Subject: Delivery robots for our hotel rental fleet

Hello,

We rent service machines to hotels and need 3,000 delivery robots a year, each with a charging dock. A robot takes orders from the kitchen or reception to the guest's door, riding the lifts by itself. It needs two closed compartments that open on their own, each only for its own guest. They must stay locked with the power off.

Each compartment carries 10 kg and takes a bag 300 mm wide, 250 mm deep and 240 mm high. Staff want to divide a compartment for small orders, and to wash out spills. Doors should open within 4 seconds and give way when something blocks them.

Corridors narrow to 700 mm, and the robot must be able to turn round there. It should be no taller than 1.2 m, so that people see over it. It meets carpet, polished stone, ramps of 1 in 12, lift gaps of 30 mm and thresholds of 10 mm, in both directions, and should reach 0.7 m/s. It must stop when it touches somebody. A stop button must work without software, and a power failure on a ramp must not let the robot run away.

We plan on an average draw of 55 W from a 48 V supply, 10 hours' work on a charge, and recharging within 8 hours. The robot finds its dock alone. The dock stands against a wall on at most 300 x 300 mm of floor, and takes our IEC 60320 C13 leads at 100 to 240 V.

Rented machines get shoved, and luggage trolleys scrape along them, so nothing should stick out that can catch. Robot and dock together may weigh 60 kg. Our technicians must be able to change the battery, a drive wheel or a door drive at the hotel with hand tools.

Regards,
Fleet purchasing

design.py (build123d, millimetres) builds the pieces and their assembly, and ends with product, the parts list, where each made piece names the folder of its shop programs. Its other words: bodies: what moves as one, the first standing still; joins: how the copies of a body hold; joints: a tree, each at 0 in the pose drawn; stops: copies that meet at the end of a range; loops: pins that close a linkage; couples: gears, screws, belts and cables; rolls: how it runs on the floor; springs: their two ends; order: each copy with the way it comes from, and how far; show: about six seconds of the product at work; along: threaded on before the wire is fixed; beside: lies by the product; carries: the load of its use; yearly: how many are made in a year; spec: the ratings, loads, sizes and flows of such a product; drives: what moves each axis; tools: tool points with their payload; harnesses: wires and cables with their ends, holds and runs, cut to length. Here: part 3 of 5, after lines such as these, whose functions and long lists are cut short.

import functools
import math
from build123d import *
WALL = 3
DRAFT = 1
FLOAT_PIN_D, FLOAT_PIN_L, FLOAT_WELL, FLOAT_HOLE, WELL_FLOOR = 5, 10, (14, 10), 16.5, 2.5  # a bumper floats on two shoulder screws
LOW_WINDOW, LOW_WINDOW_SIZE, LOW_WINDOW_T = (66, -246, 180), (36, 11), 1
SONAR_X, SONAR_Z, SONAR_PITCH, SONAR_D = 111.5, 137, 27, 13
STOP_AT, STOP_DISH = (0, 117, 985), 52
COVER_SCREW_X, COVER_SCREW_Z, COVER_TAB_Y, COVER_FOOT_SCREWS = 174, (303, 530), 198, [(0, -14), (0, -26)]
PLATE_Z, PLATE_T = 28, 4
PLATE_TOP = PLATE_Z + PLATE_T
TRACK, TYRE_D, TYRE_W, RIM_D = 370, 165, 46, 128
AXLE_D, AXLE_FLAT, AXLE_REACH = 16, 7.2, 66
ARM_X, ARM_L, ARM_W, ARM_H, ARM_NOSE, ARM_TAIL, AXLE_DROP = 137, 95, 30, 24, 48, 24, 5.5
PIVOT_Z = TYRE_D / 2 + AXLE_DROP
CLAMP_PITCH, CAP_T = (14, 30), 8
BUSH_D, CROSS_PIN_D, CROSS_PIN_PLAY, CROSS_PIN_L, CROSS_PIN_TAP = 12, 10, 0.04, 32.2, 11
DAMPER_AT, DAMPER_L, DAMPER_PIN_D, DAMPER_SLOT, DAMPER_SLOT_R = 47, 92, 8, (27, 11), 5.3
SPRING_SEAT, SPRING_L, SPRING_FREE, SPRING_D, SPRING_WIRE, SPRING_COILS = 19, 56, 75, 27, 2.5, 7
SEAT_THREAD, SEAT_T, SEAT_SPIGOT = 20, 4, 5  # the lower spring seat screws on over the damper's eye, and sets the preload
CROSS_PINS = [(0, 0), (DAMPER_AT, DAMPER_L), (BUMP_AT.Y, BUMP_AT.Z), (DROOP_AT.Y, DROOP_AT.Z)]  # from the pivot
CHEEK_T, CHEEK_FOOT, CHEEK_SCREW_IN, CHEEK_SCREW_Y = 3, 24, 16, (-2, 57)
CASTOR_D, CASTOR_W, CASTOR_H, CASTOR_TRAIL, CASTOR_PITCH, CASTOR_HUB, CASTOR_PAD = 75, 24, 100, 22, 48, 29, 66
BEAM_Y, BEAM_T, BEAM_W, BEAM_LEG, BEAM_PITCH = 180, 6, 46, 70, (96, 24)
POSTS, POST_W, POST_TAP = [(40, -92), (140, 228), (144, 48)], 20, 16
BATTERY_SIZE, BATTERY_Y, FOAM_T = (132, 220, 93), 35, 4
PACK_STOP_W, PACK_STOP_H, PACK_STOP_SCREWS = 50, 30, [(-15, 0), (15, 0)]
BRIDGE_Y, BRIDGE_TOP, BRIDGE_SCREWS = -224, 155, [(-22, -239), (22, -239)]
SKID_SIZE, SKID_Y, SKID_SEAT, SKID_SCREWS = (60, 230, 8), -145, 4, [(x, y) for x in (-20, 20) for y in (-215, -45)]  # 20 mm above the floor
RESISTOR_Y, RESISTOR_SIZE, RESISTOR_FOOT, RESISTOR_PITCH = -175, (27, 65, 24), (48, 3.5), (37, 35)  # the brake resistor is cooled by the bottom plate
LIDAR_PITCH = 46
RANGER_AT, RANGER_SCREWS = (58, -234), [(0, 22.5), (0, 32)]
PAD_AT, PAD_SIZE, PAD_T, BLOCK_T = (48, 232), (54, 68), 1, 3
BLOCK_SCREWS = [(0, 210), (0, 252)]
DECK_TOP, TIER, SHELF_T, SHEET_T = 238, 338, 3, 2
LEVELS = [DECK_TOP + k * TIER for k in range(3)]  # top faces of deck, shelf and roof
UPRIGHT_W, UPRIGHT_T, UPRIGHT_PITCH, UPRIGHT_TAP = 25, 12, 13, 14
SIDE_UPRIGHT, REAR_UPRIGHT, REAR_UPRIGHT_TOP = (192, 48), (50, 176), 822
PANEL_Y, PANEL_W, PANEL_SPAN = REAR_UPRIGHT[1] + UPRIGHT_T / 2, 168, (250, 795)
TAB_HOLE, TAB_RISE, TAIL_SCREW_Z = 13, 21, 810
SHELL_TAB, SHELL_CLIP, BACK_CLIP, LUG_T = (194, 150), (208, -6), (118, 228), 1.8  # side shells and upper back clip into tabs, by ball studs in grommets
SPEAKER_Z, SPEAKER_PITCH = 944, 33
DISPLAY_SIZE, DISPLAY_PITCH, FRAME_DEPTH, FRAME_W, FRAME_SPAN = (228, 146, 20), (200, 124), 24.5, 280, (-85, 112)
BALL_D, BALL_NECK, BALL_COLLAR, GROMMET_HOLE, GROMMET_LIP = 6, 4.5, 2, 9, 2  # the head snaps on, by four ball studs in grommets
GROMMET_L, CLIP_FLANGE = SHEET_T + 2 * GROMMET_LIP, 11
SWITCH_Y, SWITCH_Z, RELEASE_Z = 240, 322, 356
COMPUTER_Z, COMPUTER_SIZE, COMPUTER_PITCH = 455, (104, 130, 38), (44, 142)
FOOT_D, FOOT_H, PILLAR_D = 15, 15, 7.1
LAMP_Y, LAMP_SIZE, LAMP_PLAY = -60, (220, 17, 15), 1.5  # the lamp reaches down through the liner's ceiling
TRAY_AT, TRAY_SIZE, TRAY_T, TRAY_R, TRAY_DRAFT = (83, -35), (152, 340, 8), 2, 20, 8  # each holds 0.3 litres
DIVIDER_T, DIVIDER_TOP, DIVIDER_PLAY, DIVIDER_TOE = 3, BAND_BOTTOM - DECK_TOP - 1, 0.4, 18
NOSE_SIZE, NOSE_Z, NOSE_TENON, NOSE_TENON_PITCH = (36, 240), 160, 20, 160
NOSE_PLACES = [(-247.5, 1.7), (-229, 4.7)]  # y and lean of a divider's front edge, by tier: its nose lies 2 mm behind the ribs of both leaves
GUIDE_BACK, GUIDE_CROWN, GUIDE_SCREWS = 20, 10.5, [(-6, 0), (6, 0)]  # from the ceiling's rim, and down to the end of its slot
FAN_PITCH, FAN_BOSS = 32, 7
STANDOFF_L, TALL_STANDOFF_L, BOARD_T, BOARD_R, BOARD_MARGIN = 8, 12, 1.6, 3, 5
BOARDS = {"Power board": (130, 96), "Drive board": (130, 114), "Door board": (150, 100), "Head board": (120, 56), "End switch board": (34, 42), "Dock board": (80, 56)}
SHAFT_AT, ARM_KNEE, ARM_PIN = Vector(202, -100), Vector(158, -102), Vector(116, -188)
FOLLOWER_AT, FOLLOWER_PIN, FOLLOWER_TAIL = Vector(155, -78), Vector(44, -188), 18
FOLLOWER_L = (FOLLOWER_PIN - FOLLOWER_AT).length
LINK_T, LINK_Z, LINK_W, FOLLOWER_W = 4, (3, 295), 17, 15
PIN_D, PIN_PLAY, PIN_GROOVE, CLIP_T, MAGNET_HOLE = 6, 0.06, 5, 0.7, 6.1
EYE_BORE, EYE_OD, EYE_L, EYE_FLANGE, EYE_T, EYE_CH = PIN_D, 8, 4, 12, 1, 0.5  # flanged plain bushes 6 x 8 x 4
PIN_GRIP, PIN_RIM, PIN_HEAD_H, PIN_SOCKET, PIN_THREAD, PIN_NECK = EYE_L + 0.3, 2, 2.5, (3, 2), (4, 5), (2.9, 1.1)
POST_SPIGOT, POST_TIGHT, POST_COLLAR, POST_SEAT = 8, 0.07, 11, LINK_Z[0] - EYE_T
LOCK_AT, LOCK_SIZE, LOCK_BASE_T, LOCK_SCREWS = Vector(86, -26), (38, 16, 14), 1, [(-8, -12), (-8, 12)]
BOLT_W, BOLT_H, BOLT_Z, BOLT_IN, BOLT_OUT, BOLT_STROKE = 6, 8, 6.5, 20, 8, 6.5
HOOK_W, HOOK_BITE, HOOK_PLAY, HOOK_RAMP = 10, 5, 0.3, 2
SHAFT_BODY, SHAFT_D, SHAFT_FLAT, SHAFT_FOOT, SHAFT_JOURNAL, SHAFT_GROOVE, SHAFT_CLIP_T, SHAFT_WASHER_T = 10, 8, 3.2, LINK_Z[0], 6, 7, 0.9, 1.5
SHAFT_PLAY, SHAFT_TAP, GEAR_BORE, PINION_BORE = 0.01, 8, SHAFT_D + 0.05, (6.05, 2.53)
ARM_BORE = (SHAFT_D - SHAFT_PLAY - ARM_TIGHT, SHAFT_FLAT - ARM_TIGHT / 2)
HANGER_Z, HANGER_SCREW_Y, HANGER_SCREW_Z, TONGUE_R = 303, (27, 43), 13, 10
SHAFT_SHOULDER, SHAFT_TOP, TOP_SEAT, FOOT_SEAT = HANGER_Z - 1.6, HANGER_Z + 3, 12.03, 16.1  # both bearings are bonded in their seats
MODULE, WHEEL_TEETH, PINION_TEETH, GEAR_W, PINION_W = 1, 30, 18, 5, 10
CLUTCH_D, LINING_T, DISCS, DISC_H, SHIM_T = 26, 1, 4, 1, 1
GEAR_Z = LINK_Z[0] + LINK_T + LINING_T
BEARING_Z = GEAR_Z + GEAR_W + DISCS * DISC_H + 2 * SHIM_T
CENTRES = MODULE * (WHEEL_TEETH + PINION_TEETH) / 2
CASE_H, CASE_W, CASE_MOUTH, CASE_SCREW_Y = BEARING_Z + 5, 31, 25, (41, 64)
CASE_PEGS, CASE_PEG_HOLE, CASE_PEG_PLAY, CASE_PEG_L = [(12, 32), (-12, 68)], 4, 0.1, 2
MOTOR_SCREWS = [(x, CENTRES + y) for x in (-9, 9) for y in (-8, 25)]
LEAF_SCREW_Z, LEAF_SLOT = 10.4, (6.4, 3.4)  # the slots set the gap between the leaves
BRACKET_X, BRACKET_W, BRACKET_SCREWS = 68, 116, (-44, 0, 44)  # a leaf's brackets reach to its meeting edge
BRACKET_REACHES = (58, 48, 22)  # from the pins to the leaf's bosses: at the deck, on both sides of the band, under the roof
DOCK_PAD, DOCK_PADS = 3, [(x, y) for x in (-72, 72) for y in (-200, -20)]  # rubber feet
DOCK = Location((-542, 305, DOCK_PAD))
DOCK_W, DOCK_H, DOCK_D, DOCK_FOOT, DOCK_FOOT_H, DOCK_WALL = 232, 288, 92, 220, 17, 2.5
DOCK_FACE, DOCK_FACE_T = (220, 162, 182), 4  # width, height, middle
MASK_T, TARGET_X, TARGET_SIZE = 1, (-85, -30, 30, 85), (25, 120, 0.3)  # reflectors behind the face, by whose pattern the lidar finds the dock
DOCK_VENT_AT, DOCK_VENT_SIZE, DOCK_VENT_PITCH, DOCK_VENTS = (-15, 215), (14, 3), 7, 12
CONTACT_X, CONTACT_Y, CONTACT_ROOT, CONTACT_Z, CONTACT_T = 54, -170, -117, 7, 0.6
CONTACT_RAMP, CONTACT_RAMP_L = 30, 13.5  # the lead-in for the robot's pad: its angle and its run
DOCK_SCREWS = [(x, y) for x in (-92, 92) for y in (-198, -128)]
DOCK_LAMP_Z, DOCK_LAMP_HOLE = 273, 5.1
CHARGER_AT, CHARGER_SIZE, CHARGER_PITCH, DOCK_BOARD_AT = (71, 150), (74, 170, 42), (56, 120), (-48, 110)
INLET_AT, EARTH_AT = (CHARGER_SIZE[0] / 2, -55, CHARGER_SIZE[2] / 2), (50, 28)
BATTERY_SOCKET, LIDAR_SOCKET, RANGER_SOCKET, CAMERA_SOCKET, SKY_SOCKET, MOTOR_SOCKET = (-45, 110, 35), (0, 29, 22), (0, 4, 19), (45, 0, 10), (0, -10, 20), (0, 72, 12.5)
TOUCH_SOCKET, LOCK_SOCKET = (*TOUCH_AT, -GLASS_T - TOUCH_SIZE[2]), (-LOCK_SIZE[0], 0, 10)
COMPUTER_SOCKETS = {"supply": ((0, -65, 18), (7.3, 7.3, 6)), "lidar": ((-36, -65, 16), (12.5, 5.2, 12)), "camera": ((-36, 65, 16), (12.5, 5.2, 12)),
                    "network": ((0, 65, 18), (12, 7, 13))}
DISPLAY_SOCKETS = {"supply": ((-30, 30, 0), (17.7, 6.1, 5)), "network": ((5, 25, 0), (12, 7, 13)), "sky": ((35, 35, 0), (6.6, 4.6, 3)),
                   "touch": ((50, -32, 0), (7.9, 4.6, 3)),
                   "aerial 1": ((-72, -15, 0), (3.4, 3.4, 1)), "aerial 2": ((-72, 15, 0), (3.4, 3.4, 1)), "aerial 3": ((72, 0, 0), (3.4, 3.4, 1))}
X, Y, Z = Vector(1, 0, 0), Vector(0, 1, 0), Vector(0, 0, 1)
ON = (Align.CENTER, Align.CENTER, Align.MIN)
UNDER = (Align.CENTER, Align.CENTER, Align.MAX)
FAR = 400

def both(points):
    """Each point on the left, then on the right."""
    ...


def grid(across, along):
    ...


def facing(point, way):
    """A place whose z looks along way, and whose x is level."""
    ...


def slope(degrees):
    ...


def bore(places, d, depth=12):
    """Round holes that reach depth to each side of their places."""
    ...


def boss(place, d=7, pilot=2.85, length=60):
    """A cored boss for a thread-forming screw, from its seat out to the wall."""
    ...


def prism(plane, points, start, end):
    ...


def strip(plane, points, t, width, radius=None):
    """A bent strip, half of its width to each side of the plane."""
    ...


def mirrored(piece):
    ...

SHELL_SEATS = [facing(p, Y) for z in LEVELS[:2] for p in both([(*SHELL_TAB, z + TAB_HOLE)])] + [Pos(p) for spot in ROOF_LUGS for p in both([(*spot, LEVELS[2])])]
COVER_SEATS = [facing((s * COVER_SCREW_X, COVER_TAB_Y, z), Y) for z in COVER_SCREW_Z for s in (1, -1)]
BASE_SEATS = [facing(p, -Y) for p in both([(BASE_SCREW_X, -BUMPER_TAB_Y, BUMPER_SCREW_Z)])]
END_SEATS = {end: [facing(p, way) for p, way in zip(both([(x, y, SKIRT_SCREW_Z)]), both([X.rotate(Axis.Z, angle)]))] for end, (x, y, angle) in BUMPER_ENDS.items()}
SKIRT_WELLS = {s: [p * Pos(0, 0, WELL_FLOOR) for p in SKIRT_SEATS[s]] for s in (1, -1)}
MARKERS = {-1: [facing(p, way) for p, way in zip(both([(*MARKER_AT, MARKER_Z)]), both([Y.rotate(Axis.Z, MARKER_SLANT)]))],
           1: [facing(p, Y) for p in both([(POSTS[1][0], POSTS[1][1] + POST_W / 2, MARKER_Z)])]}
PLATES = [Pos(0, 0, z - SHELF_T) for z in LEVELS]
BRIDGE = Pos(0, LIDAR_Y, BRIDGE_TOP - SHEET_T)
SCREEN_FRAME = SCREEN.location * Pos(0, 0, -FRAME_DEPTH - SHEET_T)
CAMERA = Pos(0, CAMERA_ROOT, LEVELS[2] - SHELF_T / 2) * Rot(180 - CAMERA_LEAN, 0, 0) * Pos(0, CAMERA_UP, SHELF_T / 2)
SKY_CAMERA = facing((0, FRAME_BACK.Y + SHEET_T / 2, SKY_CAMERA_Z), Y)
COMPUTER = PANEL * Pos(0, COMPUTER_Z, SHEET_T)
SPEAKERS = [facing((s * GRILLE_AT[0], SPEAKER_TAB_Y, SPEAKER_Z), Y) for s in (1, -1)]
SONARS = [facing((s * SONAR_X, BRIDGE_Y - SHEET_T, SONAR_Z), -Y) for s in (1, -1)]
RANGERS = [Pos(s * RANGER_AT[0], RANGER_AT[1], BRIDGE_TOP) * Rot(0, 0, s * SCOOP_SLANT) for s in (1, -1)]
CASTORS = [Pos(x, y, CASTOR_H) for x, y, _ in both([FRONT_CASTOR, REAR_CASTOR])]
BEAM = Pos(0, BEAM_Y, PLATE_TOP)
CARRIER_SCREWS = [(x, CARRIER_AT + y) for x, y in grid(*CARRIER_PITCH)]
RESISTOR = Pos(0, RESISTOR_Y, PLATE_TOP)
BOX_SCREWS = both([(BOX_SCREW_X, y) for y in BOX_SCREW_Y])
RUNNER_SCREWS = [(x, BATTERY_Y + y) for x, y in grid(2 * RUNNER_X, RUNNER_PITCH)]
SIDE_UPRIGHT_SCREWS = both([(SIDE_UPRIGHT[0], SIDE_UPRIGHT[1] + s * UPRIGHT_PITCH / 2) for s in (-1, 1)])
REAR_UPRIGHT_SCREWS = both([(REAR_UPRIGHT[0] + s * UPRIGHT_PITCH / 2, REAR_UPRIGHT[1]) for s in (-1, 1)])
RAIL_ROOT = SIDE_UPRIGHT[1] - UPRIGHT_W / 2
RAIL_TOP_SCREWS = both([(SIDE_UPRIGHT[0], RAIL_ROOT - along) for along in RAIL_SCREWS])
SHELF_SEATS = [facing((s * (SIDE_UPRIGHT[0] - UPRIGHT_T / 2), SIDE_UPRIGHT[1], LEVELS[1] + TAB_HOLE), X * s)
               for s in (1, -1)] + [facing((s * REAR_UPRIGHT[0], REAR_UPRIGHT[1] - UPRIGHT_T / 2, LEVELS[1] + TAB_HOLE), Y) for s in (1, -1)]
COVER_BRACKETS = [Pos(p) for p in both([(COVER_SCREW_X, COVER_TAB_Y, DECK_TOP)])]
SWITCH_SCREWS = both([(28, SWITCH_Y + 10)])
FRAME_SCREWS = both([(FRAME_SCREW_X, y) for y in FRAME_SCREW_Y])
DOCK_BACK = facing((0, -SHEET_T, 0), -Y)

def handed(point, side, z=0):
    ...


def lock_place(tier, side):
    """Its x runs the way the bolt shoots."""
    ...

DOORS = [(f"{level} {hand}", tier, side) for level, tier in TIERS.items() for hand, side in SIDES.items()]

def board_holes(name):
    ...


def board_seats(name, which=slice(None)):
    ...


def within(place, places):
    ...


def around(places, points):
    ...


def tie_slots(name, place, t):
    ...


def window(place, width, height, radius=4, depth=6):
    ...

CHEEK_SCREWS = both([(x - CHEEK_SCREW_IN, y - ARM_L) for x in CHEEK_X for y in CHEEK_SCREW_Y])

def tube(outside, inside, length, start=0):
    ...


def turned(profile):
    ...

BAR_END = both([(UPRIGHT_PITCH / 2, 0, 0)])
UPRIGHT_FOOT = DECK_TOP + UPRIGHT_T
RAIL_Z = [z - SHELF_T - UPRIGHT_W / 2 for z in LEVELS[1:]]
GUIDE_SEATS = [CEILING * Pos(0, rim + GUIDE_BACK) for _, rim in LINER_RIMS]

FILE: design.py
def make_divider_nose():
    """Solvent-welded on a divider's two tenons."""
    with BuildPart() as nose:
        with BuildSketch():
            RectangleRounded(*NOSE_SIZE, 6)
            with GridLocations(0, NOSE_TENON_PITCH, 1, 2):
                Rectangle(DIVIDER_T + 0.2, NOSE_TENON + 0.2, mode=Mode.SUBTRACT)
        extrude(amount=DIVIDER_T)
    return nose.part


def make_divider_guide():
    """A fork under the liner's ceiling."""
    middle, leg, crown = -SHEET_T / 2, -12, -GUIDE_CROWN
    with BuildPart() as guide:
        add(strip(Plane.YZ, [(12, middle), (leg, middle), (leg, crown - 10)], SHEET_T, 26))
        fillet(guide.edges().filter_by(GeomType.LINE).filter_by(lambda e: e.length < 4), 4)
        with BuildSketch(facing((0, leg, crown), Y)):
            RectangleRounded(DIVIDER_T + 2 * DIVIDER_PLAY, 20, 1, align=(Align.CENTER, Align.MAX))
        extrude(amount=SHEET_T, both=True, mode=Mode.SUBTRACT)
        bore(GUIDE_SCREWS, 3)
    return guide.part


def tray_body(inset):
    width, length, height = TRAY_SIZE
    with BuildPart() as body:
        with BuildSketch(Plane.XY.offset(height)):
            RectangleRounded(width - 2 * inset, length - 2 * inset, TRAY_R - inset)
        extrude(amount=inset - height, taper=TRAY_DRAFT)
        fillet(body.edges().group_by(Axis.Z)[0], 2 * TRAY_T - inset)
    return body.part


def make_drip_tray():
    """It lies loose on each side of a divider, and lifts out to be washed."""
    with BuildPart() as tray:
        add(tray_body(0))
        add(tray_body(TRAY_T), mode=Mode.SUBTRACT)
    return tray.part


# ================================================================ door drives
def flat_bore(d, flat):
    """A bore with one flat, toward +y."""
    with BuildSketch() as hole:
        Circle(d / 2)
        with Locations((0, flat)):
            Rectangle(d, d, align=(Align.CENTER, Align.MIN), mode=Mode.SUBTRACT)
    return hole.sketch


def make_door_arm():
    knee, pin = ARM_KNEE - SHAFT_AT, ARM_PIN - SHAFT_AT
    with BuildPart() as arm:
        with BuildSketch() as outline:
            SlotCenterPoint(knee / 2, knee, LINK_W)
            SlotCenterPoint((knee + pin) / 2, pin, LINK_W)
            fillet(outline.vertices().sort_by_distance(knee + Vector(6, -8))[0], 6)
            Circle(CLUTCH_D / 2)
            add(flat_bore(*ARM_BORE), mode=Mode.SUBTRACT)
        extrude(amount=LINK_T / 2, both=True)
        bore([pin], PIN_THREAD[0])
    return arm.part


def make_follower():
    """The ramp on its hook pushes the bolt back as the leaf shuts."""
    tip, catch = LOCK_AT.X + BOLT_OUT - HOOK_BITE, LOCK_AT.Y - BOLT_W / 2 - HOOK_PLAY
    throat, end = tip + HOOK_BITE + 2, catch - HOOK_W
    with BuildPart() as link:
        with BuildSketch() as outline:
            SlotCenterPoint(((FOLLOWER_L - FOLLOWER_TAIL) / 2, 0), (FOLLOWER_L, 0), FOLLOWER_W)
            Polygon((throat, 0), (throat, catch), (tip, catch), (tip + HOOK_RAMP, end), (throat + HOOK_W, end), (throat + HOOK_W, 0), align=None)
            fillet(outline.vertices().filter_by(lambda v: abs(v.Y - catch) < 0.01), 1)
            fillet(outline.vertices().filter_by(lambda v: tip < v.X < FOLLOWER_L - 1 and abs(v.Y - catch) > 2), 3)
        extrude(amount=LINK_T / 2, both=True)
        bore([(0, 0)], EYE_OD)
        bore([(FOLLOWER_L, 0)], PIN_THREAD[0])
        bore([(-FOLLOWER_TAIL, 0)], MAGNET_HOLE)
    return link.part


def make_head_link():
    """As long as the follower. With it the door shaft, and not the leaf's skin, holds the top of a locked leaf."""
    with BuildPart() as link:
        with BuildSketch():
            SlotCenterPoint((FOLLOWER_L / 2, 0), (FOLLOWER_L, 0), LINK_W)
        extrude(amount=LINK_T)
        bore([(0, 0)], POST_SPIGOT)
        bore([(FOLLOWER_L, 0)], PIN_THREAD[0])
    return link.part


def leaf_bracket(reach):
    """It has two eyes for a left leaf and two for a right one."""
    face = SHEET_T / 2 - reach
    with BuildPart() as bracket:
        add(strip(Plane.YZ, [(9, SHEET_T / 2), (face, SHEET_T / 2), (face, LEAF_SCREW_Z + 5.5)], SHEET_T, BRACKET_W))
        fillet(bracket.edges().filter_by(Axis.Z).group_by(Axis.Y)[-1], 8)
        fillet(bracket.edges().filter_by(Axis.Y).group_by(Axis.Z)[-1], 3)
        bore(both([(pin.X - BRACKET_X, 0) for pin in (ARM_PIN, FOLLOWER_PIN)]), EYE_OD)
        with BuildSketch(*[facing((x, face, LEAF_SCREW_Z), Y) for x in BRACKET_SCREWS]):
            SlotOverall(*LEAF_SLOT)
        extrude(amount=SHEET_T, both=True, mode=Mode.SUBTRACT)
    return bracket.part


def make_lower_foot_bracket():
    return leaf_bracket(BRACKET_REACHES[0])


def make_middle_bracket():
    return leaf_bracket(BRACKET_REACHES[1])


def make_upper_head_bracket():
    return leaf_bracket(BRACKET_REACHES[2])


def shoulder_screw(shoulder, grip):
    """With a low head and a short thread."""
    r, rim, (d, length), (neck, neck_l) = (shoulder - PIN_PLAY) / 2, shoulder / 2 + PIN_RIM, PIN_THREAD, PIN_NECK
    with BuildPart() as pin:
        add(turned([(0, -length), (d / 2, -length), (d / 2, -neck_l), (neck / 2, -neck_l), (neck / 2, 0), (r, 0), (r, grip), (rim, grip),
                    (rim, grip + PIN_HEAD_H), (0, grip + PIN_HEAD_H)]))
        with BuildSketch(Plane.XY.offset(grip + PIN_HEAD_H)):
            RegularPolygon(PIN_SOCKET[0] / 2, 6, major_radius=False)
        extrude(amount=-PIN_SOCKET[1], mode=Mode.SUBTRACT)
    return pin.part


def make_link_pin():
    """Its shoulder stands on the link."""
    return shoulder_screw(PIN_D, PIN_GRIP)


def make_follower_post():
    spigot, r, groove = (POST_SPIGOT + POST_TIGHT) / 2, (PIN_D - PIN_PLAY) / 2, LINK_Z[0] + LINK_T + 0.1
    land = groove + CLIP_T + 0.05  # DIN 6799 clip, size 5
    return turned([(0, 0.1 - SHELF_T), (spigot - 0.3, 0.1 - SHELF_T), (spigot, 0.4 - SHELF_T), (spigot, 0), (POST_COLLAR / 2, 0), (POST_COLLAR / 2, POST_SEAT), (r, POST_SEAT),
                   (r, groove), (PIN_GROOVE / 2, groove), (PIN_GROOVE / 2, land), (r, land), (r, land + 1), (r - 0.4, land + 1.4), (0, land + 1.4)])


HANGER_FACE = SIDE_UPRIGHT[0] + UPRIGHT_T / 2 + SHEET_T - SHAFT_AT.X

@functools.cache
def make_left_hanger():
    """The bracket of top bearing and head link, about the shaft. It reaches in under the rail."""
    leg, start, end, eye = HANGER_FACE - SHEET_T / 2, HANGER_SCREW_Y[0] - 12, HANGER_SCREW_Y[1] + 6, FOLLOWER_AT - SHAFT_AT
    root, heel = leg - 5, leg - 12
    with BuildPart() as bracket:
        with BuildSketch() as base:
            Polygon((-10, -10), (10, -10), (10, 10), (root, 10), (root, end), (heel, end), (heel, eye.Y + TONGUE_R), eye + Vector(-TONGUE_R, TONGUE_R),
                    eye - Vector(TONGUE_R, TONGUE_R), align=None)
            fillet(base.vertices().filter_by(lambda v: v.X < eye.X or v.X > 0 or v.Y < 0), 6)
            fillet(base.vertices().filter_by(lambda v: abs(v.X - heel) < 0.01), 2)
        extrude(amount=SHEET_T)
        add(strip(Plane.XZ.offset(-(start + end) / 2), [(root, SHEET_T / 2), (leg, SHEET_T / 2), (leg, HANGER_SCREW_Z + 6)], SHEET_T, end - start))
        fillet(bracket.edges().filter_by(Axis.X).group_by(Axis.Z)[-1], 3)
        bore([(0, 0)], TOP_SEAT)  # bearing MF126
        bore([eye], EYE_OD)
        bore([facing((leg, y, HANGER_SCREW_Z), X) for y in HANGER_SCREW_Y], 4.5)
    return bracket.part


def make_right_hanger():
    return mirrored(make_left_hanger())


SHAFT_CLIP_Z, CLIP_PLAY = LINK_Z[1] + LINK_T, 0.05
SHAFT_FLATS = ((SHAFT_FOOT, GEAR_Z), (LINK_Z[1], SHAFT_SHOULDER))


def make_door_shaft():
    """The lower shoulder takes the clutch's thrust, and the upper one carries the top arm."""
    body, r, journal = SHAFT_BODY / 2, (SHAFT_D - SHAFT_PLAY) / 2, (SHAFT_JOURNAL - SHAFT_PLAY) / 2
    with BuildPart() as shaft:
        add(turned([(0, SHAFT_FOOT), (r - 0.4, SHAFT_FOOT), (r, SHAFT_FOOT + 0.4), (r, CASE_H), (body, CASE_H), (body, LINK_Z[1]), (r, LINK_Z[1]), (r, SHAFT_SHOULDER - 0.3),
                    (r - 0.3, SHAFT_SHOULDER), (journal, SHAFT_SHOULDER), (journal, SHAFT_TOP - 0.4), (journal - 0.4, SHAFT_TOP), (0, SHAFT_TOP)]))
        add(tube(SHAFT_D + 2, SHAFT_GROOVE, SHAFT_CLIP_T + CLIP_PLAY, SHAFT_CLIP_Z - CLIP_PLAY), mode=Mode.SUBTRACT)
        for start, end in SHAFT_FLATS:
            with Locations((0, SHAFT_FLAT, start)):
                Box(SHAFT_D, SHAFT_D, end - start, align=(Align.CENTER, Align.MIN, Align.MIN), mode=Mode.SUBTRACT)
        bore([(0, 0, SHAFT_FOOT)], 3, SHAFT_TAP)
        bore([(0, 0, SHAFT_FOOT)], 2.5, SHAFT_TAP + 2)
    return shaft.part


def gear_outline(teeth, first, backlash=0.1):
    """Involute teeth of 20 degrees, each flank as one arc. A tooth stands at the angle first."""
    pitch = MODULE * teeth / 2
    base, root, tip = pitch * math.cos(math.radians(20)), pitch - 1.25 * MODULE, pitch + MODULE
    involute = lambda r: math.tan(a := math.acos(min(base / r, 1))) - a
    half = lambda r: math.degrees((math.pi * MODULE / 2 - backlash) / (2 * pitch) + involute(pitch) - involute(r))
    edges = []
    for k in range(teeth):
        at = lambda r, s, n=k: Vector(r, 0).rotate(Axis.Z, first + 360 * n / teeth + s * half(r))
        for s in (-1, 1):
            edges += [Edge.make_line(at(root, s), at(base, s)), Edge.make_three_point_arc(at(base, s), at(pitch, s), at(tip, s))]
        edges += [Edge.make_line(at(tip, -1), at(tip, 1)), Edge.make_three_point_arc(at(root, 1), at(root - 0.15, 0, k + 0.5), at(root, -1, k + 1))]
    return Face(Wire(edges))


def make_door_gear():
    """It has no key: the slip clutch carries its torque."""
    with BuildPart() as gear:
        extrude(gear_outline(WHEEL_TEETH, 90), GEAR_W, Z)
        Hole(GEAR_BORE / 2)
    return gear.part


def make_door_pinion():
    with BuildPart() as pinion:
        extrude(gear_outline(PINION_TEETH, 90 + 180 / PINION_TEETH), PINION_W, Z)
        extrude(flat_bore(*PINION_BORE), PINION_W, mode=Mode.SUBTRACT)  # the motor's 6 mm shaft: its flat drives, retaining compound holds
    return pinion.part


def make_gear_case():
    """Carries motor and foot bearing at the gears' centre distance. Open toward the arm. Two pegs locate it in its plate."""
    end, roof, peg = CASE_SCREW_Y[1] + 9, CASE_H - WALL, (CASE_PEG_HOLE - CASE_PEG_PLAY) / 2
    with BuildPart() as case:
        with BuildSketch(), Locations((0, (end + 20) / 2)):
            RectangleRounded(CASE_W, end - 20, 4)
        extrude(amount=roof, taper=DRAFT)
        with BuildSketch(), Locations((0, end / 2 - 2.5)):
            RectangleRounded(CASE_W - 5, end, 1.5)
        extrude(amount=roof, taper=DRAFT, mode=Mode.SUBTRACT)
        split(bisect_by=Plane((0, CASE_MOUTH, 0), z_dir=Y.rotate(Axis.X, 3)))
        with BuildSketch(Plane.XY.offset(roof)):
            with Locations((0, (end + 11) / 2)):
                RectangleRounded(CASE_W - 2 * roof * slope(DRAFT), end - 11 - 2 * roof * slope(DRAFT), 4 - roof * slope(DRAFT))
            SlotCenterPoint((0, 7), (0, 0), 22)
        extrude(amount=WALL)
        add(turned([(0, BEARING_Z - 1.5), (10.4, BEARING_Z - 1.5), (10.6, roof), (0, roof)]))
        add([boss(Pos(0, y), length=roof) for y in CASE_SCREW_Y])
        with Locations(*CASE_PEGS):
            add(turned([(0, -CASE_PEG_L), (peg - 0.4, -CASE_PEG_L), (peg, 0.4 - CASE_PEG_L), (peg, 0), (peg + roof * slope(0.6), roof), (0, roof)]))
        seat = [(FOOT_SEAT / 2, BEARING_Z), (FOOT_SEAT / 2, CASE_H - 0.5), (FOOT_SEAT / 2 + 0.5, CASE_H)]  # bearing 688
        add(turned([(0, 0), (7.3, 0), (7.3, BEARING_Z), *seat, (0, CASE_H)]), mode=Mode.SUBTRACT)
        bore([(0, CENTRES, CASE_H)], 10.2, 4)
        bore([(*p, CASE_H) for p in MOTOR_SCREWS], 3.4, 4)
    return case.part


# ================================================================ boards
def board(name):
    with BuildPart() as bare:
        with BuildSketch():
            RectangleRounded(*BOARDS[name], BOARD_R)
        extrude(amount=BOARD_T)
        bore(board_holes(name), 3.2)
    return bare.part


def make_power_board():
    return board("Power board")


def make_drive_board():
    return board("Drive board")


def make_door_board():
    return board("Door board")


def make_head_board():
    return board("Head board")


def make_end_switch_board():
    return board("End switch board")


def make_dock_board():
    return board("Dock board")


# ================================================================ dock
DOCK_FRONT = Plane(facing((0, -DOCK_D, 0), (-Y).rotate(Axis.X, -DRAFT)))
DOCK_LAMP_SEAT = DOCK_FRONT.location * Pos(0, DOCK_LAMP_Z)


def dock_body(inset):
    """The L of upright and foot. Its back and its bottom are open."""
    past, front = 10 * bool(inset), inset - DOCK_D
    with BuildPart() as body:
        with BuildSketch(Plane.XY.offset(-past)), Locations((0, inset - DOCK_FOOT)):
            RectangleRounded(DOCK_W - 2 * inset + 2 * past * slope(DRAFT), DOCK_FOOT + 60, 26 - inset, align=(Align.CENTER, Align.MIN))
        extrude(amount=DOCK_H + 20, taper=DRAFT)
        with BuildSketch(Plane.YZ) as side:
            top, foot = DOCK_H - inset, DOCK_FOOT_H - inset
            Polygon((-FAR, -past), (past, -past), (past, top), (front + top * slope(DRAFT), top), (front + foot * slope(DRAFT), foot), (-FAR, foot), align=None)
            fillet(side.vertices().sort_by_distance((front, foot))[0], 14 + inset)
            fillet(side.vertices().sort_by_distance((front, top))[0], 8 - inset)
        extrude(amount=FAR, both=True, mode=Mode.INTERSECT)
        flanks = [e for f in body.faces() if abs(f.normal_at().Z - slope(DRAFT)) < 0.01 and (abs(f.center().X) > 50 or f.center().Y < -200) for e in f.edges()]
        fillet([e for e in flanks if flanks.count(e) == 1 and e.center().Z > 1 and e.center().Y < past - 1], 6 - inset)
    return body.part


def plug_way():
    """For an IEC 60320 C13 plug, through the side, as the back stands against a wall."""
    with BuildPart() as way:
        with BuildSketch(DOCK_BACK * Pos(*CHARGER_AT) * facing(INLET_AT, X)):
            RectangleRounded(34, 28, 3)
        extrude(amount=60, taper=-DRAFT)
    return way.part


def dock_vents(side):
    with BuildPart() as slots:
        with BuildSketch(facing((side * (DOCK_W / 2 - 8), *DOCK_VENT_AT), X * side)), GridLocations(0, DOCK_VENT_PITCH, 1, DOCK_VENTS):
            SlotOverall(*DOCK_VENT_SIZE)
        extrude(amount=12)
    return slots.part


def make_dock_housing(drilled=True):
    with BuildPart() as housing:
        add(dock_body(0))
        bosses = [boss(Pos(*p, SHEET_T), length=DOCK_FOOT_H) for p in DOCK_SCREWS] + [boss(Pos(*p, CONTACT_Z + CONTACT_T), 6, 2.35, 12) for p in CONTACT_SCREWS]
        add(dock_body(DOCK_WALL).cut(*bosses), mode=Mode.SUBTRACT)
        for x in (CONTACT_X, -CONTACT_X):
            window(Pos(x, CONTACT_Y, DOCK_FOOT_H), 22, 36, 3)
        if drilled:
            bore([DOCK_LAMP_SEAT], DOCK_LAMP_HOLE, 4)
        add([plug_way(), dock_vents(1), dock_vents(-1)], mode=Mode.SUBTRACT)
    return housing.part


CONTACT_SCREWS = both([(CONTACT_X + x, CONTACT_ROOT) for x in (-5, 5)])


def make_dock_face():
    with BuildPart() as face:
        with BuildSketch():
            RectangleRounded(*DOCK_FACE[:2], 4)
        extrude(amount=DOCK_FACE_T)
    return face.part


def make_dock_mask():
    """Black foam tape. It holds the face on, and is the dark ground between the reflectors."""
    with BuildPart() as mask:
        with BuildSketch():
            RectangleRounded(*DOCK_FACE[:2], 4)
            with Locations(*[(x, 0) for x in TARGET_X]):
                RectangleRounded(TARGET_SIZE[0] + 1, TARGET_SIZE[1] + 1, 1, mode=Mode.SUBTRACT)
        extrude(amount=MASK_T)
    return mask.part


def make_dock_chassis():
    """Bottom and back in one."""
    half, top, front = DOCK_W / 2 - DOCK_WALL - 0.7, DOCK_H - DOCK_WALL - 0.5, DOCK_WALL + 0.7 - DOCK_FOOT
    with BuildPart() as chassis:
        add(strip(Plane.YZ, [(front, SHEET_T / 2), (-SHEET_T / 2, SHEET_T / 2), (-SHEET_T / 2, 8)], SHEET_T, 2 * half))
        fillet(chassis.edges().filter_by(Axis.Z).group_by(Axis.Y)[0], 24)
        with BuildSketch(DOCK_BACK) as back:
            Polygon((-half, 8), (half, 8), (half - top * slope(DRAFT), top), (top * slope(DRAFT) - half, top), align=None)
            fillet(back.vertices().sort_by(Axis.Y)[2:], 5)
            with Locations((DOCK_BOARD_AT[0], 215)), GridLocations(10, 46, 8, 2):  # vents
                SlotOverall(38, 4, rotation=90, mode=Mode.SUBTRACT)
        extrude(amount=-SHEET_T)
        bore([DOCK_BACK * Pos(*EARTH_AT)], 4)
        bore(around([DOCK_BACK * Pos(*CHARGER_AT)], grid(*CHARGER_PITCH)), 3.4, 3)
        bore(within(DOCK, board_seats("Dock board")), 4.2)
        bore(DOCK_SCREWS, 3.9)
        tie_slots("Dock chassis", DOCK, SHEET_T)
    return chassis.part


def make_dock_contact():
    """A leaf, drawn free. The docked robot's pad presses its hump down by 3 mm, with nearly 3 N."""
    mid, crest, rise = CONTACT_T / 2, CONTACT_Y - CONTACT_ROOT, PLATE_Z - BLOCK_T - PAD_T + 3 - CONTACT_T / 2 - DOCK_PAD - CONTACT_Z
    brow = Vector(crest - 3, rise)
    with BuildPart() as contact:
        add(strip(Plane.YZ, [(7, mid), (crest + 24, mid), (crest + 5, rise), brow, brow - Vector(1, slope(CONTACT_RAMP)) * CONTACT_RAMP_L], CONTACT_T, 18, 2))
        Box(6.3, 18, CONTACT_T, align=(Align.CENTER, Align.MIN, Align.MIN))  # solder tag
        bore(both([(5, 0)]), 3.2)
    return contact.part


# ================================================================ bought units, their insides
def make_hub_stator():
    """Axle, wound stator and encoder of a 6.5 inch hub motor. z runs outboard."""
    shoulder = ARM_X + ARM_W / 2 - TRACK / 2
    with BuildPart() as stator:
        add(turned([(4, -AXLE_REACH), (AXLE_D / 2 - 0.5, -AXLE_REACH), (AXLE_D / 2, 0.5 - AXLE_REACH), (AXLE_D / 2, shoulder), (8.5, shoulder), (8.5, -11), (11, -11),
                    (11, -9), (24, -9), (24, -7.5), (13, -7.5), (13, -2), (32, -2),
                    (32, -11), (36, -15), (49, -15), (53, -11), (53, 11), (49, 15), (36, 15), (32, 11), (32, 2), (11, 2), (11, 10), (8.5, 10), (8.5, 19.5), (0, 19.5),
                    (0, -12), (4, -12)]))
        with Locations((0, -AXLE_FLAT, shoulder)):
            Box(AXLE_D, 4, 40, align=(Align.CENTER, Align.MAX, Align.MAX), mode=Mode.SUBTRACT)
        with PolarLocations(47, 27):  # slots between the wound teeth
            Box(20, 1.5, 32, mode=Mode.SUBTRACT)
    return stator.part


def make_hub_rotor():
    """Rim, magnet ring and both end shields."""
    rim, half = RIM_D / 2, TYRE_W / 2
    return turned([(9.5, -half), (24, -half), (50, -21), (rim, -21), (rim, 21), (50, 21), (24, half), (0, half), (0, 20.5), (15, 20.5), (15, 20), (17.5, 20), (17.5, 10),
                   (21, 10), (21, 19), (57, 18), (57, 12), (53.6, 12),
                   (53.6, -12), (57, -12), (57, -18), (21, -19), (21, -11), (17.5, -11), (17.5, -21), (15, -21), (15, -21.5), (9.5, -21.5)])


def make_tyre():
    with BuildPart() as tyre:
        add(tube(TYRE_D, RIM_D, TYRE_W, -TYRE_W / 2))
        fillet(tyre.edges().filter_by(GeomType.CIRCLE).group_by(SortBy.RADIUS)[-1], 9)
        add([tube(TYRE_D + 2, TYRE_D - 4, 2, z - 1) for z in (-10, -4, 4, 10)], mode=Mode.SUBTRACT)
    return tyre.part


def make_flanged_ring():
    """Outer ring of the bearing MF126, 6 x 12 x 4."""
    return turned([(4.3, -0.8), (6.8, -0.8), (6.8, 0), (6, 0), (6, 3.2), (4.3, 3.2)])


def make_shielded_ring():
    """Outer ring of the bearing 688, 8 x 16 x 5, with its sunk shields."""
    return turned([(5.5, 0.3), (7.1, 0.3), (7.1, 0), (8, 0), (8, 5), (7.1, 5), (7.1, 4.7), (5.5, 4.7)])


def make_disc_spring():
    """As fitted. Its free height is 1.25."""
    return turned([(8, 0), (8, 0.9), (4.1, DISC_H), (4.1, DISC_H - 0.9)])


def make_bush():
    return turned([(5, 1), (9, 1), (9, 0), (BUSH_D / 2, 0), (BUSH_D / 2, -9), (5, -9)])


def make_eye_bush():
    with BuildPart() as bush:
        with Locations((0, 0, EYE_T - EYE_L)):
            Cylinder(EYE_OD / 2, EYE_L, align=(Align.CENTER, Align.CENTER, Align.MIN))
        chamfer(bush.edges().filter_by(GeomType.CIRCLE).sort_by(Axis.Z)[0], EYE_CH, EYE_CH * math.tan(math.radians(30)), reference=bush.faces().filter_by(GeomType.CYLINDER)[0])
        Cylinder(EYE_FLANGE / 2, EYE_T, align=(Align.CENTER, Align.CENTER, Align.MIN))
        Cylinder(EYE_BORE / 2, 3 * EYE_L, mode=Mode.SUBTRACT)
        rims = bush.edges().filter_by(GeomType.CIRCLE)
        chamfer(rims.group_by(Axis.Z)[-1].sort_by(SortBy.RADIUS)[0], 0.3 * EYE_T)
        fillet(rims.group_by(Axis.Z)[-1].sort_by(SortBy.RADIUS)[-1], 0.2 * EYE_T)
    return bush.part


def make_damper_tube():
    """With its wide top eye and the upper spring seat. The lower eye is the origin."""
    seat = SPRING_SEAT + SPRING_L
    with BuildPart() as body:
        add(turned([(3.05, 36), (8.5, 36), (8.5, seat), (14.5, seat), (14.5, seat + 3), (6, seat + 4), (6, DAMPER_L - 5.5), (0, DAMPER_L - 5.5), (0, 70), (3.05, 70)]))
        with Locations(facing((0, 0, DAMPER_L), X)):
            Cylinder(9, CROSS_PIN_L - 0.4)
        bore([facing((0, 0, DAMPER_L), X)], CROSS_PIN_D + 0.04, 20)
    return body.part


def make_damper_rod():
    low, high = SPRING_SEAT - SEAT_T, SPRING_SEAT + SEAT_SPIGOT
    with BuildPart() as rod:
        add(turned([(0, 5), (4.5, 5), (4.5, low), (SEAT_THREAD / 2, low), (SEAT_THREAD / 2, high), (3, high), (3, 59), (0, 59)]))
        Cylinder(7.5, DAMPER_SLOT[1] - 0.6, rotation=(0, 90, 0))
        bore([facing((0, 0, 0), X)], DAMPER_PIN_D + 0.06)
    return rod.part


def make_castor_plate():
    with BuildPart() as plate:
        with BuildSketch():
            RectangleRounded(60, 60, 5)
        extrude(amount=-2)
        bore(grid(CASTOR_PITCH, CASTOR_PITCH), 6.2)
        add(turned([(0, -2), (14.4, -2), (18.4, -5.8), (4, -5.8), (4, -12.2), (5.8, -12.2), (3.6, -14), (0, -14)]))  # upper race and king pin
    return plate.part


CASTOR_AXLE = facing((0, CASTOR_TRAIL, CASTOR_D / 2 - CASTOR_H), X)


def make_castor_fork():
    with BuildPart() as fork:
        leg, axle = CASTOR_HUB / 2 + 1, CASTOR_AXLE.position.Z
        add(strip(Plane.XZ, [(-leg, -CASTOR_H), (-leg, -11), (leg, -11), (leg, -CASTOR_H)], 2, 100, 3))
        with BuildSketch(Plane.YZ) as side:
            Polygon((-20, -9), (-20, -18), (CASTOR_TRAIL - 3, axle - 10), (CASTOR_TRAIL + 11, axle - 6), (20, -9), align=None)
            fillet(side.vertices().sort_by(Axis.Y)[:2], 6)
        extrude(amount=30, both=True, mode=Mode.INTERSECT)
        add(turned([(0, -10), (20, -10), (18.4, -6), (0, -6)]))  # lower race
        bore([(0, 0, -8)], 8.2, 5)
        with Locations(CASTOR_AXLE):
            Cylinder(3, CASTOR_HUB + 6)
        with Locations(*[CASTOR_AXLE * Pos(0, 0, s * (leg + 2)) for s in (1, -1)]):
            Cylinder(5, 2)
    return fork.part


def make_castor_wheel():
    with BuildPart() as wheel:
        add(tube(CASTOR_D, 6.2, CASTOR_W, -CASTOR_W / 2))
        fillet(wheel.edges().filter_by(GeomType.CIRCLE).group_by(SortBy.RADIUS)[-1], 6)
        add([tube(CASTOR_D - 20, 14, 8, z) for z in (-CASTOR_W / 2, CASTOR_W / 2 - 8)], mode=Mode.SUBTRACT)
        add(tube(14, 6.2, CASTOR_HUB - 0.4, 0.2 - CASTOR_HUB / 2))
    return wheel.part


def case(width, depth, height, radius, tapped=(), d=3):
    """A unit's housing, with tapped holes in its seat."""
    with BuildPart() as unit:
        with BuildSketch():
            RectangleRounded(width, depth, radius)
        extrude(amount=height)
        if tapped:
            bore(tapped, d, 6)
    return unit.part


def socket(point, way, width, height, depth):
    with Locations(facing(point, way)):
        Box(width, height, 2 * depth, mode=Mode.SUBTRACT)


def make_battery():
    with BuildPart() as pack:
        add(case(*BATTERY_SIZE, 6))
        fillet(pack.edges().group_by(Axis.Z)[-1], 3)
        socket(BATTERY_SOCKET, Y, 16, 8.6, 8)
        with Locations(facing(BATTERY_SOCKET, Y)), GridLocations(7.2, 0, 2, 1):  # XT60 contacts
            Cylinder(2.2, 8, align=UNDER)
        add(strip(Plane((15, BATTERY_SIZE[1] / 2, 60)), [(-35, 0), (-35, 20), (35, 20), (35, 0)], 3, 12))  # handle
    return pack.part


def make_brake_resistor():
    width, length, height = RESISTOR_SIZE
    with BuildPart() as resistor:
        add(case(width, length, height, 1))
        add(case(RESISTOR_FOOT[0], length, RESISTOR_FOOT[1], 1))
        with Locations((0, 0, height)), GridLocations(5, 0, 5, 1):  # fins
            Box(2.5, length, 5, mode=Mode.SUBTRACT)
        bore(grid(*RESISTOR_PITCH), 4.4)
    return resistor.part


def make_lidar():
    with BuildPart() as lidar:
        add(case(58, 58, 36, 6, grid(LIDAR_PITCH, LIDAR_PITCH)))
        add(turned([(0, 36), (24.5, 36), (24.5, 52), (23, 53), (21, 74), (19, 76), (0, 76)]))
        socket(LIDAR_SOCKET, Y, 9, 3.4, 6.5)
    return lidar.part


def make_sonar():
    with BuildPart() as pair:
        add(case(50, 22, 14, 3))
        with GridLocations(SONAR_PITCH, 0, 2, 1):
            Cylinder(SONAR_D / 2, 28, align=ON)
        bore(both([(19, 0)]), 3, 6)
        bore(both([(SONAR_PITCH / 2, 0, 28)]), SONAR_D - 3, 1)
        socket((0, 0, 0), Z, 10.2, 4.9, 4.5)
    return pair.part


def make_ranger():
    with BuildPart() as ranger:
        with Locations((0, 17)):
            add(case(14, 40, 8, 2))
        add(case(30, 8, 31, 2))
        bore(RANGER_SCREWS, 3, 6)
        with BuildSketch(facing((0, -4, LOW_WINDOW[2] - BRIDGE_TOP), -Y)):
            SlotOverall(24, 7)
        extrude(amount=1)
        socket(RANGER_SOCKET, Y, 10.2, 4.9, 4.5)
    return ranger.part


def make_depth_camera():
    with BuildPart() as camera:
        add(case(90, 25, 25, 10, both([(22.5, 0)])))
        bore([(x, 0, 25) for x in (-32, -17, 8, 32)], 9, 0.5)
        socket(CAMERA_SOCKET, X, 3.4, 9, 6.5)
    return camera.part


def make_sky_camera():
    with BuildPart() as camera:
        add(case(36, 20, 38, 3, both([(12, 0)])))
        with Locations(facing((0, 10, 27), Y)):
            Cylinder(7, 18, align=ON)
        socket(SKY_SOCKET, -Y, 6.6, 4.6, 3)
    return camera.part


def make_display():
    with BuildPart() as display:
        add(case(*DISPLAY_SIZE, 2, grid(*DISPLAY_PITCH)))
        for spot, size in DISPLAY_SOCKETS.values():
            socket(spot, Z, *size)
    return display.part


def make_computer():
    width, height, depth = COMPUTER_SIZE
    with BuildPart() as computer:
        add(case(width, height, depth, 4))
        add(case(COMPUTER_PITCH[0] + 12, COMPUTER_PITCH[1] + 12, 2, 3))
        bore(grid(*COMPUTER_PITCH), 3.4)
        with Locations((0, 0, depth)), GridLocations(8, 0, 12, 1):  # fins
            Box(5, height, 16, mode=Mode.SUBTRACT)
        for spot, size in COMPUTER_SOCKETS.values():
            socket(spot, Y, *size)
    return computer.part


def make_door_motor():
    """Worm gearbox 46 x 32 with its motor and Hall encoder. The shaft points down from z = 0."""
    with BuildPart() as motor:
        with Locations((0, 8.5)):
            add(case(32, 46, 25, 3, grid(18, 33)))
        with Locations(facing((0, 31.5, 12.5), Y)):
            Cylinder(12.2, 31, align=ON)
            Cylinder(11.5, MOTOR_SOCKET[1] - 31.5, align=ON)
        Cylinder(5, 0.8, align=UNDER)
        bore([(0, 0)], 6.1, 23)
        socket(MOTOR_SOCKET, Y, 14.2, 4.9, 4.5)
    return motor.part


def make_door_motor_shaft():
    with BuildPart() as shaft:
        add(turned([(0, -14), (2.6, -14), (3, -13.6), (3, 22.9), (0, 22.9)]))
        with Locations((0, 2.5, -3)):
            Box(6, 2, 11, align=(Align.CENTER, Align.MIN, Align.MAX), mode=Mode.SUBTRACT)
    return shaft.part


def make_lock_body():
    """The origin lies under the face from which the bolt shoots."""
    length, width, height = LOCK_SIZE
    with BuildPart() as body:
        add(Pos(-length / 2, 0) * case(length, width, height, 1))
        add(Pos(LOCK_SCREWS[0][0], 0) * case(14, 2 * width, LOCK_BASE_T, 2))
        bore(LOCK_SCREWS, 3.2)
        socket((0, 0, BOLT_Z), X, BOLT_W + 0.2, BOLT_H + 0.2, BOLT_IN + BOLT_STROKE)
        socket(LOCK_SOCKET, X, 6.2, 4.9, 4.5)
    return body.part


def make_lock_bolt():
    with BuildPart() as bolt:
        with Locations(((BOLT_OUT - BOLT_IN) / 2, 0, BOLT_Z)):
            Box(BOLT_OUT + BOLT_IN, BOLT_W, BOLT_H)
        chamfer(bolt.edges().filter_by(Axis.Z).group_by(Axis.X)[-1], 0.5)
    return bolt.part


def make_ball_stud():
    grip = BALL_COLLAR + GROMMET_L
    with BuildPart() as stud:
        add(turned([(0, -grip - 1), (BALL_NECK / 2, -grip - 1), (BALL_NECK / 2, 0), (1.75, 0), (1.75, 8), (0.4, 10), (0, 10)]))
        with BuildSketch():
            RegularPolygon(4, 6, major_radius=False)
        extrude(amount=-BALL_COLLAR)
        with Locations((0, 0, -grip - 2)):
            Sphere(BALL_D / 2)
    return stud.part


def make_grommet(panel=SHEET_T, flange=GROMMET_HOLE + 4):
    with BuildPart() as ring:
        add(tube(flange, BALL_NECK, GROMMET_L, -(GROMMET_L + panel) / 2))
        add(tube(GROMMET_HOLE + 6, GROMMET_HOLE, panel, -panel), mode=Mode.SUBTRACT)
        chamfer(ring.edges().group_by(Axis.Z)[-1] + ring.edges().group_by(Axis.Z)[0].sort_by(SortBy.RADIUS)[-1:], 1)
    return ring.part


def make_fan():
    with BuildPart() as fan:
        add(case(40, 40, 10, 3))
        add(tube(38, 20, 10), mode=Mode.SUBTRACT)
        with Locations((0, 0, 5)), PolarLocations(14.3, 7):
            Box(10, 8, 0.8, rotation=(40, 0, 0))
        bore(grid(FAN_PITCH, FAN_PITCH), 3.4)
    return fan.part


def make_speaker():
    with BuildPart() as speaker:
        add(case(41, 41, 3, 4))
        add(turned([(0, -17), (12, -17), (12, -7), (14.5, -4), (14.5, 0), (0, 0)]))
        add(turned([(0, 0), (6, -1.5), (17, 3), (0, 3)]), mode=Mode.SUBTRACT)
        bore(grid(SPEAKER_PITCH, SPEAKER_PITCH), 3.4)
    return speaker.part


def make_stop_body():
    with BuildPart() as body:
        add(turned([(0, -28), (7.5, -28), (7.5, -10), (8, -10), (8, 0), (10, 0), (10, 5), (5.1, 5), (5.1, -8), (0, -8)]))
        with Locations((0, 0, -28)), GridLocations(7, 8, 2, 2):
            Box(2.8, 0.5, 6, align=UNDER)
    return body.part


def make_stop_head():
    with BuildPart() as head:
        add(turned([(0, -4), (5, -4), (5, 10), (10, 10), (10, 14), (15, 17), (15, 26), (0, 27)]))
        fillet(head.edges().filter_by(GeomType.CIRCLE).sort_by(Axis.Z)[-1], 4)
    return head.part


def make_main_switch():
    with BuildPart() as switch:
        add(case(21, 15, 2, 1))
        Box(19, 12.8, 13, align=UNDER)
        add(prism(Plane.XZ, [(-7.5, 2), (7.5, 2), (7.5, 6), (-7.5, 3)], -5, 5))
        add(prism(Plane.XZ, [(-10.1, -2.05), (-9, -8), (9, -8), (10.1, -2.05)], -3, 3))  # snap wings
        with Locations((0, 0, -13)), GridLocations(7, 0, 2, 1):
            Box(0.8, 4.8, 7, align=UNDER)
    return switch.part


def make_release_button():
    return turned([(0, -16), (5, -16), (5, -10), (6, -10), (6, 0), (7, 0), (7, 1.5), (4.5, 1.5), (4.5, 3), (0, 3)])


def panel_nut(across, d, height):
    with BuildPart() as nut:
        with BuildSketch():
            RegularPolygon(across / 2, 6, major_radius=False)
            Circle(d / 2, mode=Mode.SUBTRACT)
        extrude(amount=height)
    return nut.part


def make_liner_foot():
    return turned([(0, -10), (2, -10), (2, 0), (FOOT_D / 2, 0), (FOOT_D / 2, FOOT_H), (2, FOOT_H), (2, FOOT_H - 4), (0, FOOT_H - 4)])


def make_charger():
    with BuildPart() as charger:
        add(case(*CHARGER_SIZE, 5, grid(*CHARGER_PITCH)))
        socket(INLET_AT, X, 24.5, 16.5, 16)
    return charger.part


def make_dock_lamp():
    with BuildPart() as lamp:
        add(turned([(0, 0), (2.9, 0), (2.9, 1), (2.5, 1), (2.5, 8.6), (0, 8.6)]))
        fillet(lamp.edges().sort_by(Axis.Z)[-1], 2.4)
        Box(3, 0.5, 4, align=UNDER)
    return lamp.part


def clinch_nut(d):
    shank, body, height = {3: (4.2, 6.3, 1.5), 4: (5.4, 7.9, 2), 5: (6.4, 8.7, 2)}[d]
    return turned([(d / 2, -0.9), (shank / 2, -0.9), (shank / 2, 0), (body / 2, 0), (body / 2, height), (d / 2, height)])


def e_clip(groove, outside, t=CLIP_T):
    with BuildPart() as clip:
        add(tube(outside, groove, t))
        Box(outside, 0.82 * groove, 2, align=(Align.MIN, Align.CENTER, Align.CENTER), mode=Mode.SUBTRACT)
    return clip.part


SCREW_HEADS = {"ISO7380": {3: (5.7, 1.65), 4: (7.6, 2.2), 5: (9.5, 2.75), 6: (10.5, 3.3)}, "ISO4762": {6: (10, 6)}, "TAPPING": {2.9: (5.5, 2.4), 3.5: (6.6, 2.9)}}


@functools.cache
def screw(name):
    standard, size = name.split()
    d, length = map(float, size.lstrip("M").split("x"))
    head, high = SCREW_HEADS[standard][d]
    point = (0.1 * d, 0.8 * d) if standard == "TAPPING" else (0.38 * d, 0.12 * d)
    crown = [(head / 2, 0.9 * high), (0.45 * head, high)] if standard == "ISO4762" else [(head / 2, 0.2 * high), (0.42 * head, 0.62 * high), (0.26 * head, high)]
    with BuildPart() as body:
        add(turned([(0, -length), (point[0], -length), (d / 2, point[1] - length), (d / 2, 0), (head / 2, 0), *crown, (0, high)]))
        with BuildSketch(Plane.XY.offset(high)):
            RegularPolygon(0.31 * d, 6, major_radius=False)
        extrude(amount=-0.6 * high, mode=Mode.SUBTRACT)
    return body.part


# ================================================================ places
FLIP = Rot(180, 0, 0)
PIVOTS = [Pos(s * ARM_X, -ARM_L, PIVOT_Z) for s in (1, -1)]
WHEELS = [facing((s * TRACK / 2, 0, TYRE_D / 2), X * s) for s in (1, -1)]
DAMPERS = around(PIVOTS, [(0, DAMPER_AT)])
CAPS = around(PIVOTS, [(0, ARM_L, -AXLE_DROP - AXLE_FLAT - CAP_T)])
BATTERY = Pos(0, BATTERY_Y, PLATE_TOP + UPRIGHT_T)
PACK_STOP = BEAM * Pos(0, 0, BEAM_T)
LIDAR = BRIDGE * Pos(0, 0, SHEET_T)
RAILS = [Plane(p, Z, -Y).location for z in RAIL_Z for p in both([(SIDE_UPRIGHT[0], RAIL_ROOT, z)])]
CORNER_LAMPS = [p * Rot(0, 0, turn) for p, turn in zip(MARKERS[-1] + MARKERS[1], (0, 180) * 2)]  # their leads point inboard
DISPLAY = SCREEN_FRAME * Pos(0, 0, SHEET_T)
STOP = facing(STOP_AT, Y)
MAIN_SWITCH, RELEASE = (facing((0, SWITCH_Y, z), Y) for z in (SWITCH_Z, RELEASE_Z))
BAY_LAMPS = [p * Pos(0, LAMP_Y) * FLIP for p in PLATES[1:]]
GUIDES = [Pos(0, 0, z) * p for z, p in zip(LEVELS, GUIDE_SEATS)]
NOSES = [facing((0, y, z + NOSE_Z), (-Y).rotate(Axis.X, -lean)) for z, (y, lean) in zip(LEVELS, NOSE_PLACES)]
DRIVES = [Pos(handed(SHAFT_AT, side, LEVELS[tier])) for _, tier, side in DOORS]
DOOR_MOTORS = around(DRIVES, [(0, CENTRES, CASE_H)])
FOLLOWERS = [Plane(handed(FOLLOWER_AT, side, LEVELS[tier] + LINK_Z[0]), handed(FOLLOWER_PIN - FOLLOWER_AT, side), Z).location for _, tier, side in DOORS]
HEAD_LINKS = [p * Pos(0, 0, LINK_Z[1] - LINK_Z[0]) for p in FOLLOWERS]
LINK_POSTS = [p * Pos(0, 0, -LINK_Z[0]) for p in FOLLOWERS] + [p * Pos(0, 0, LINK_T) for p in HEAD_LINKS]
LOCKS = [lock_place(tier, side) for _, tier, side in DOORS]
LINK_PINS = [Pos(handed(p, side, LEVELS[tier] + z + LINK_T)) for _, tier, side in DOORS for z in LINK_Z for p in (ARM_PIN, FOLLOWER_PIN)]
CONTACTS = [DOCK * Pos(x, CONTACT_ROOT, CONTACT_Z) for x in (CONTACT_X, -CONTACT_X)]
TARGET = DOCK * DOCK_FRONT.location * Pos(0, DOCK_FACE[2])
CHARGER = DOCK * DOCK_BACK * Pos(*CHARGER_AT)
EARTH = DOCK * DOCK_BACK * Pos(*EARTH_AT)
DOCK_LAMP = DOCK * DOCK_LAMP_SEAT * Pos(0, 0, -DOCK_WALL - 1)


def lifted(places, z):
    return [p * Pos(0, 0, z) for p in places]


def behind(places, t):
    """On the far side of a wall of thickness t."""
    return [p * Pos(0, 0, -t) * FLIP for p in places]


def level(points, z):
    return [Pos(x, y, z) for x, y in points]


# Each set of screws: its size and the seats of its heads. Machine screws have a thread-locking patch.
FIXINGS = {
    "castor": ("ISO7380 M6x8", behind(around(CASTORS, grid(CASTOR_PITCH, CASTOR_PITCH)), 2)),
    "castor beam": ("ISO7380 M6x12", behind(around([BEAM], grid(*BEAM_PITCH)), PLATE_T)),
    "inner cheek": ("ISO7380 M6x12", [p * facing((-s * (CROSS_PIN_L / 2 + CHEEK_T), y, z), X * -s) for p, s in zip(PIVOTS, (1, -1)) for y, z in CROSS_PINS]),
    "outer cheek": ("ISO7380 M6x12", [p * facing((s * (CROSS_PIN_L / 2 + CHEEK_T), y, z), X * s) for p, s in zip(PIVOTS, (1, -1)) for y, z in CROSS_PINS]),
    "axle": ("ISO4762 M6x20", behind(around(CAPS, grid(*CLAMP_PITCH)), 0)),

    "carrier": ("ISO4762 M6x20", lifted(around(PIVOTS, CARRIER_SCREWS), ARM_H / 2 + BEAM_T)),
    "wheel module": ("ISO7380 M5x10", behind(level(CHEEK_SCREWS, PLATE_Z), 0)),
    "runner": ("ISO7380 M5x14", behind(level(RUNNER_SCREWS, PLATE_Z), 0)),
    "battery stop": ("ISO7380 M6x8", lifted(around([PACK_STOP], PACK_STOP_SCREWS), SHELF_T)),
    "post foot": ("ISO7380 M6x16", behind(level(both(POSTS), PLATE_Z), 0)),
    "post head": ("ISO7380 M6x16", level(both(POSTS[:2]), DECK_TOP)),
    "outrigger": ("ISO7380 M6x25", level(both(POSTS[2:]), UPRIGHT_FOOT)),
    "side upright": ("ISO7380 M5x25", behind(level(SIDE_UPRIGHT_SCREWS, DECK_TOP), SHELF_T)),
    "rear upright": ("ISO7380 M5x14", behind(level(REAR_UPRIGHT_SCREWS, DECK_TOP), SHELF_T)),
    "rail root": ("ISO7380 M5x35", behind(around(RAILS, BAR_END), UPRIGHT_W)),
    "shelf rail": ("ISO7380 M5x14", level(RAIL_TOP_SCREWS, LEVELS[1])),
    "roof": ("ISO7380 M5x14", level(RAIL_TOP_SCREWS, LEVELS[2]) + [facing(p, Y) for p in both([(REAR_UPRIGHT[0], PANEL_Y + SHELF_T, TAIL_SCREW_Z)])]),
    "shelf": ("ISO7380 M5x20", lifted(SHELF_SEATS[:2], UPRIGHT_T) + lifted(SHELF_SEATS[2:], UPRIGHT_T + SHEET_T)),
    "battery box": ("ISO7380 M4x8", behind(level(BOX_SCREWS, PLATE_Z), 0)),
    "resistor": ("ISO7380 M4x8", lifted(around([RESISTOR], grid(*RESISTOR_PITCH)), RESISTOR_FOOT[1])),
    "bridge": ("ISO7380 M4x6", level(BRIDGE_SCREWS, PLATE_TOP + SHEET_T)),
    "block": ("ISO7380 M3x8", behind(level(BLOCK_SCREWS, PLATE_Z), BLOCK_T)),
    "skid": ("ISO7380 M4x8", behind(level(SKID_SCREWS, PLATE_Z), SKID_SEAT)),
    "switch bracket": ("ISO7380 M3x6", level(SWITCH_SCREWS, DECK_TOP + SHEET_T)),
    "screen frame": ("ISO7380 M4x8", behind(level(FRAME_SCREWS, LEVELS[2]), SHELF_T)),
    "base cover": ("ISO7380 M4x8", lifted(BASE_SEATS, WELL_FLOOR)),
    "skirts": ("ISO7380 M4x10", lifted(SKIRT_WELLS[1] + SKIRT_WELLS[-1], WELL_FLOOR)),
    "bumper ends": ("ISO7380 M4x8", lifted(END_SEATS[-1] + END_SEATS[1], 2.8)),
    "lower back": ("ISO7380 M4x8", lifted(COVER_SEATS, WELL_FLOOR)),
    "side shell": ("ISO7380 M4x8", lifted(SHELL_SEATS, LUG_T)),
    "cover bracket": ("ISO7380 M3x6", lifted(around(COVER_BRACKETS, COVER_FOOT_SCREWS), SHELF_T)),
    "sensors": ("ISO7380 M3x6", behind(around([LIDAR], grid(LIDAR_PITCH, LIDAR_PITCH)) + around(SONARS, both([(19, 0)])) + around(RANGERS, RANGER_SCREWS), SHEET_T)),
    "display": ("ISO7380 M3x6", behind(around([DISPLAY], grid(*DISPLAY_PITCH)), SHEET_T)),
    "sky camera": ("ISO7380 M3x6", behind(around([SKY_CAMERA], both([(12, 0)])), SHEET_T)),
    "depth camera": ("ISO7380 M3x8", behind(around([CAMERA], both([(22.5, 0)])), SHELF_T)),
    "speaker": ("ISO7380 M3x6", lifted(around(SPEAKERS, grid(SPEAKER_PITCH, SPEAKER_PITCH)), 3)),
    "computer": ("ISO7380 M3x6", lifted(around([COMPUTER], grid(*COMPUTER_PITCH)), 2)),
    "charger": ("ISO7380 M3x6", behind(around([CHARGER], grid(*CHARGER_PITCH)), SHEET_T)),
    **{name: ("ISO7380 M3x6", lifted(board_seats(name), BOARD_T)) for name in BOARDS},
    "lock": ("ISO7380 M3x6", lifted(around(LOCKS, LOCK_SCREWS), LOCK_BASE_T)),
    "guide": ("ISO7380 M3x6", lifted(around(GUIDES, GUIDE_SCREWS), WALL)),
    "hanger": ("ISO7380 M4x10", [p * facing((side * HANGER_FACE, y, HANGER_Z + HANGER_SCREW_Z), X * side) for p, (*_, side) in zip(DRIVES, DOORS) for y in HANGER_SCREW_Y]),
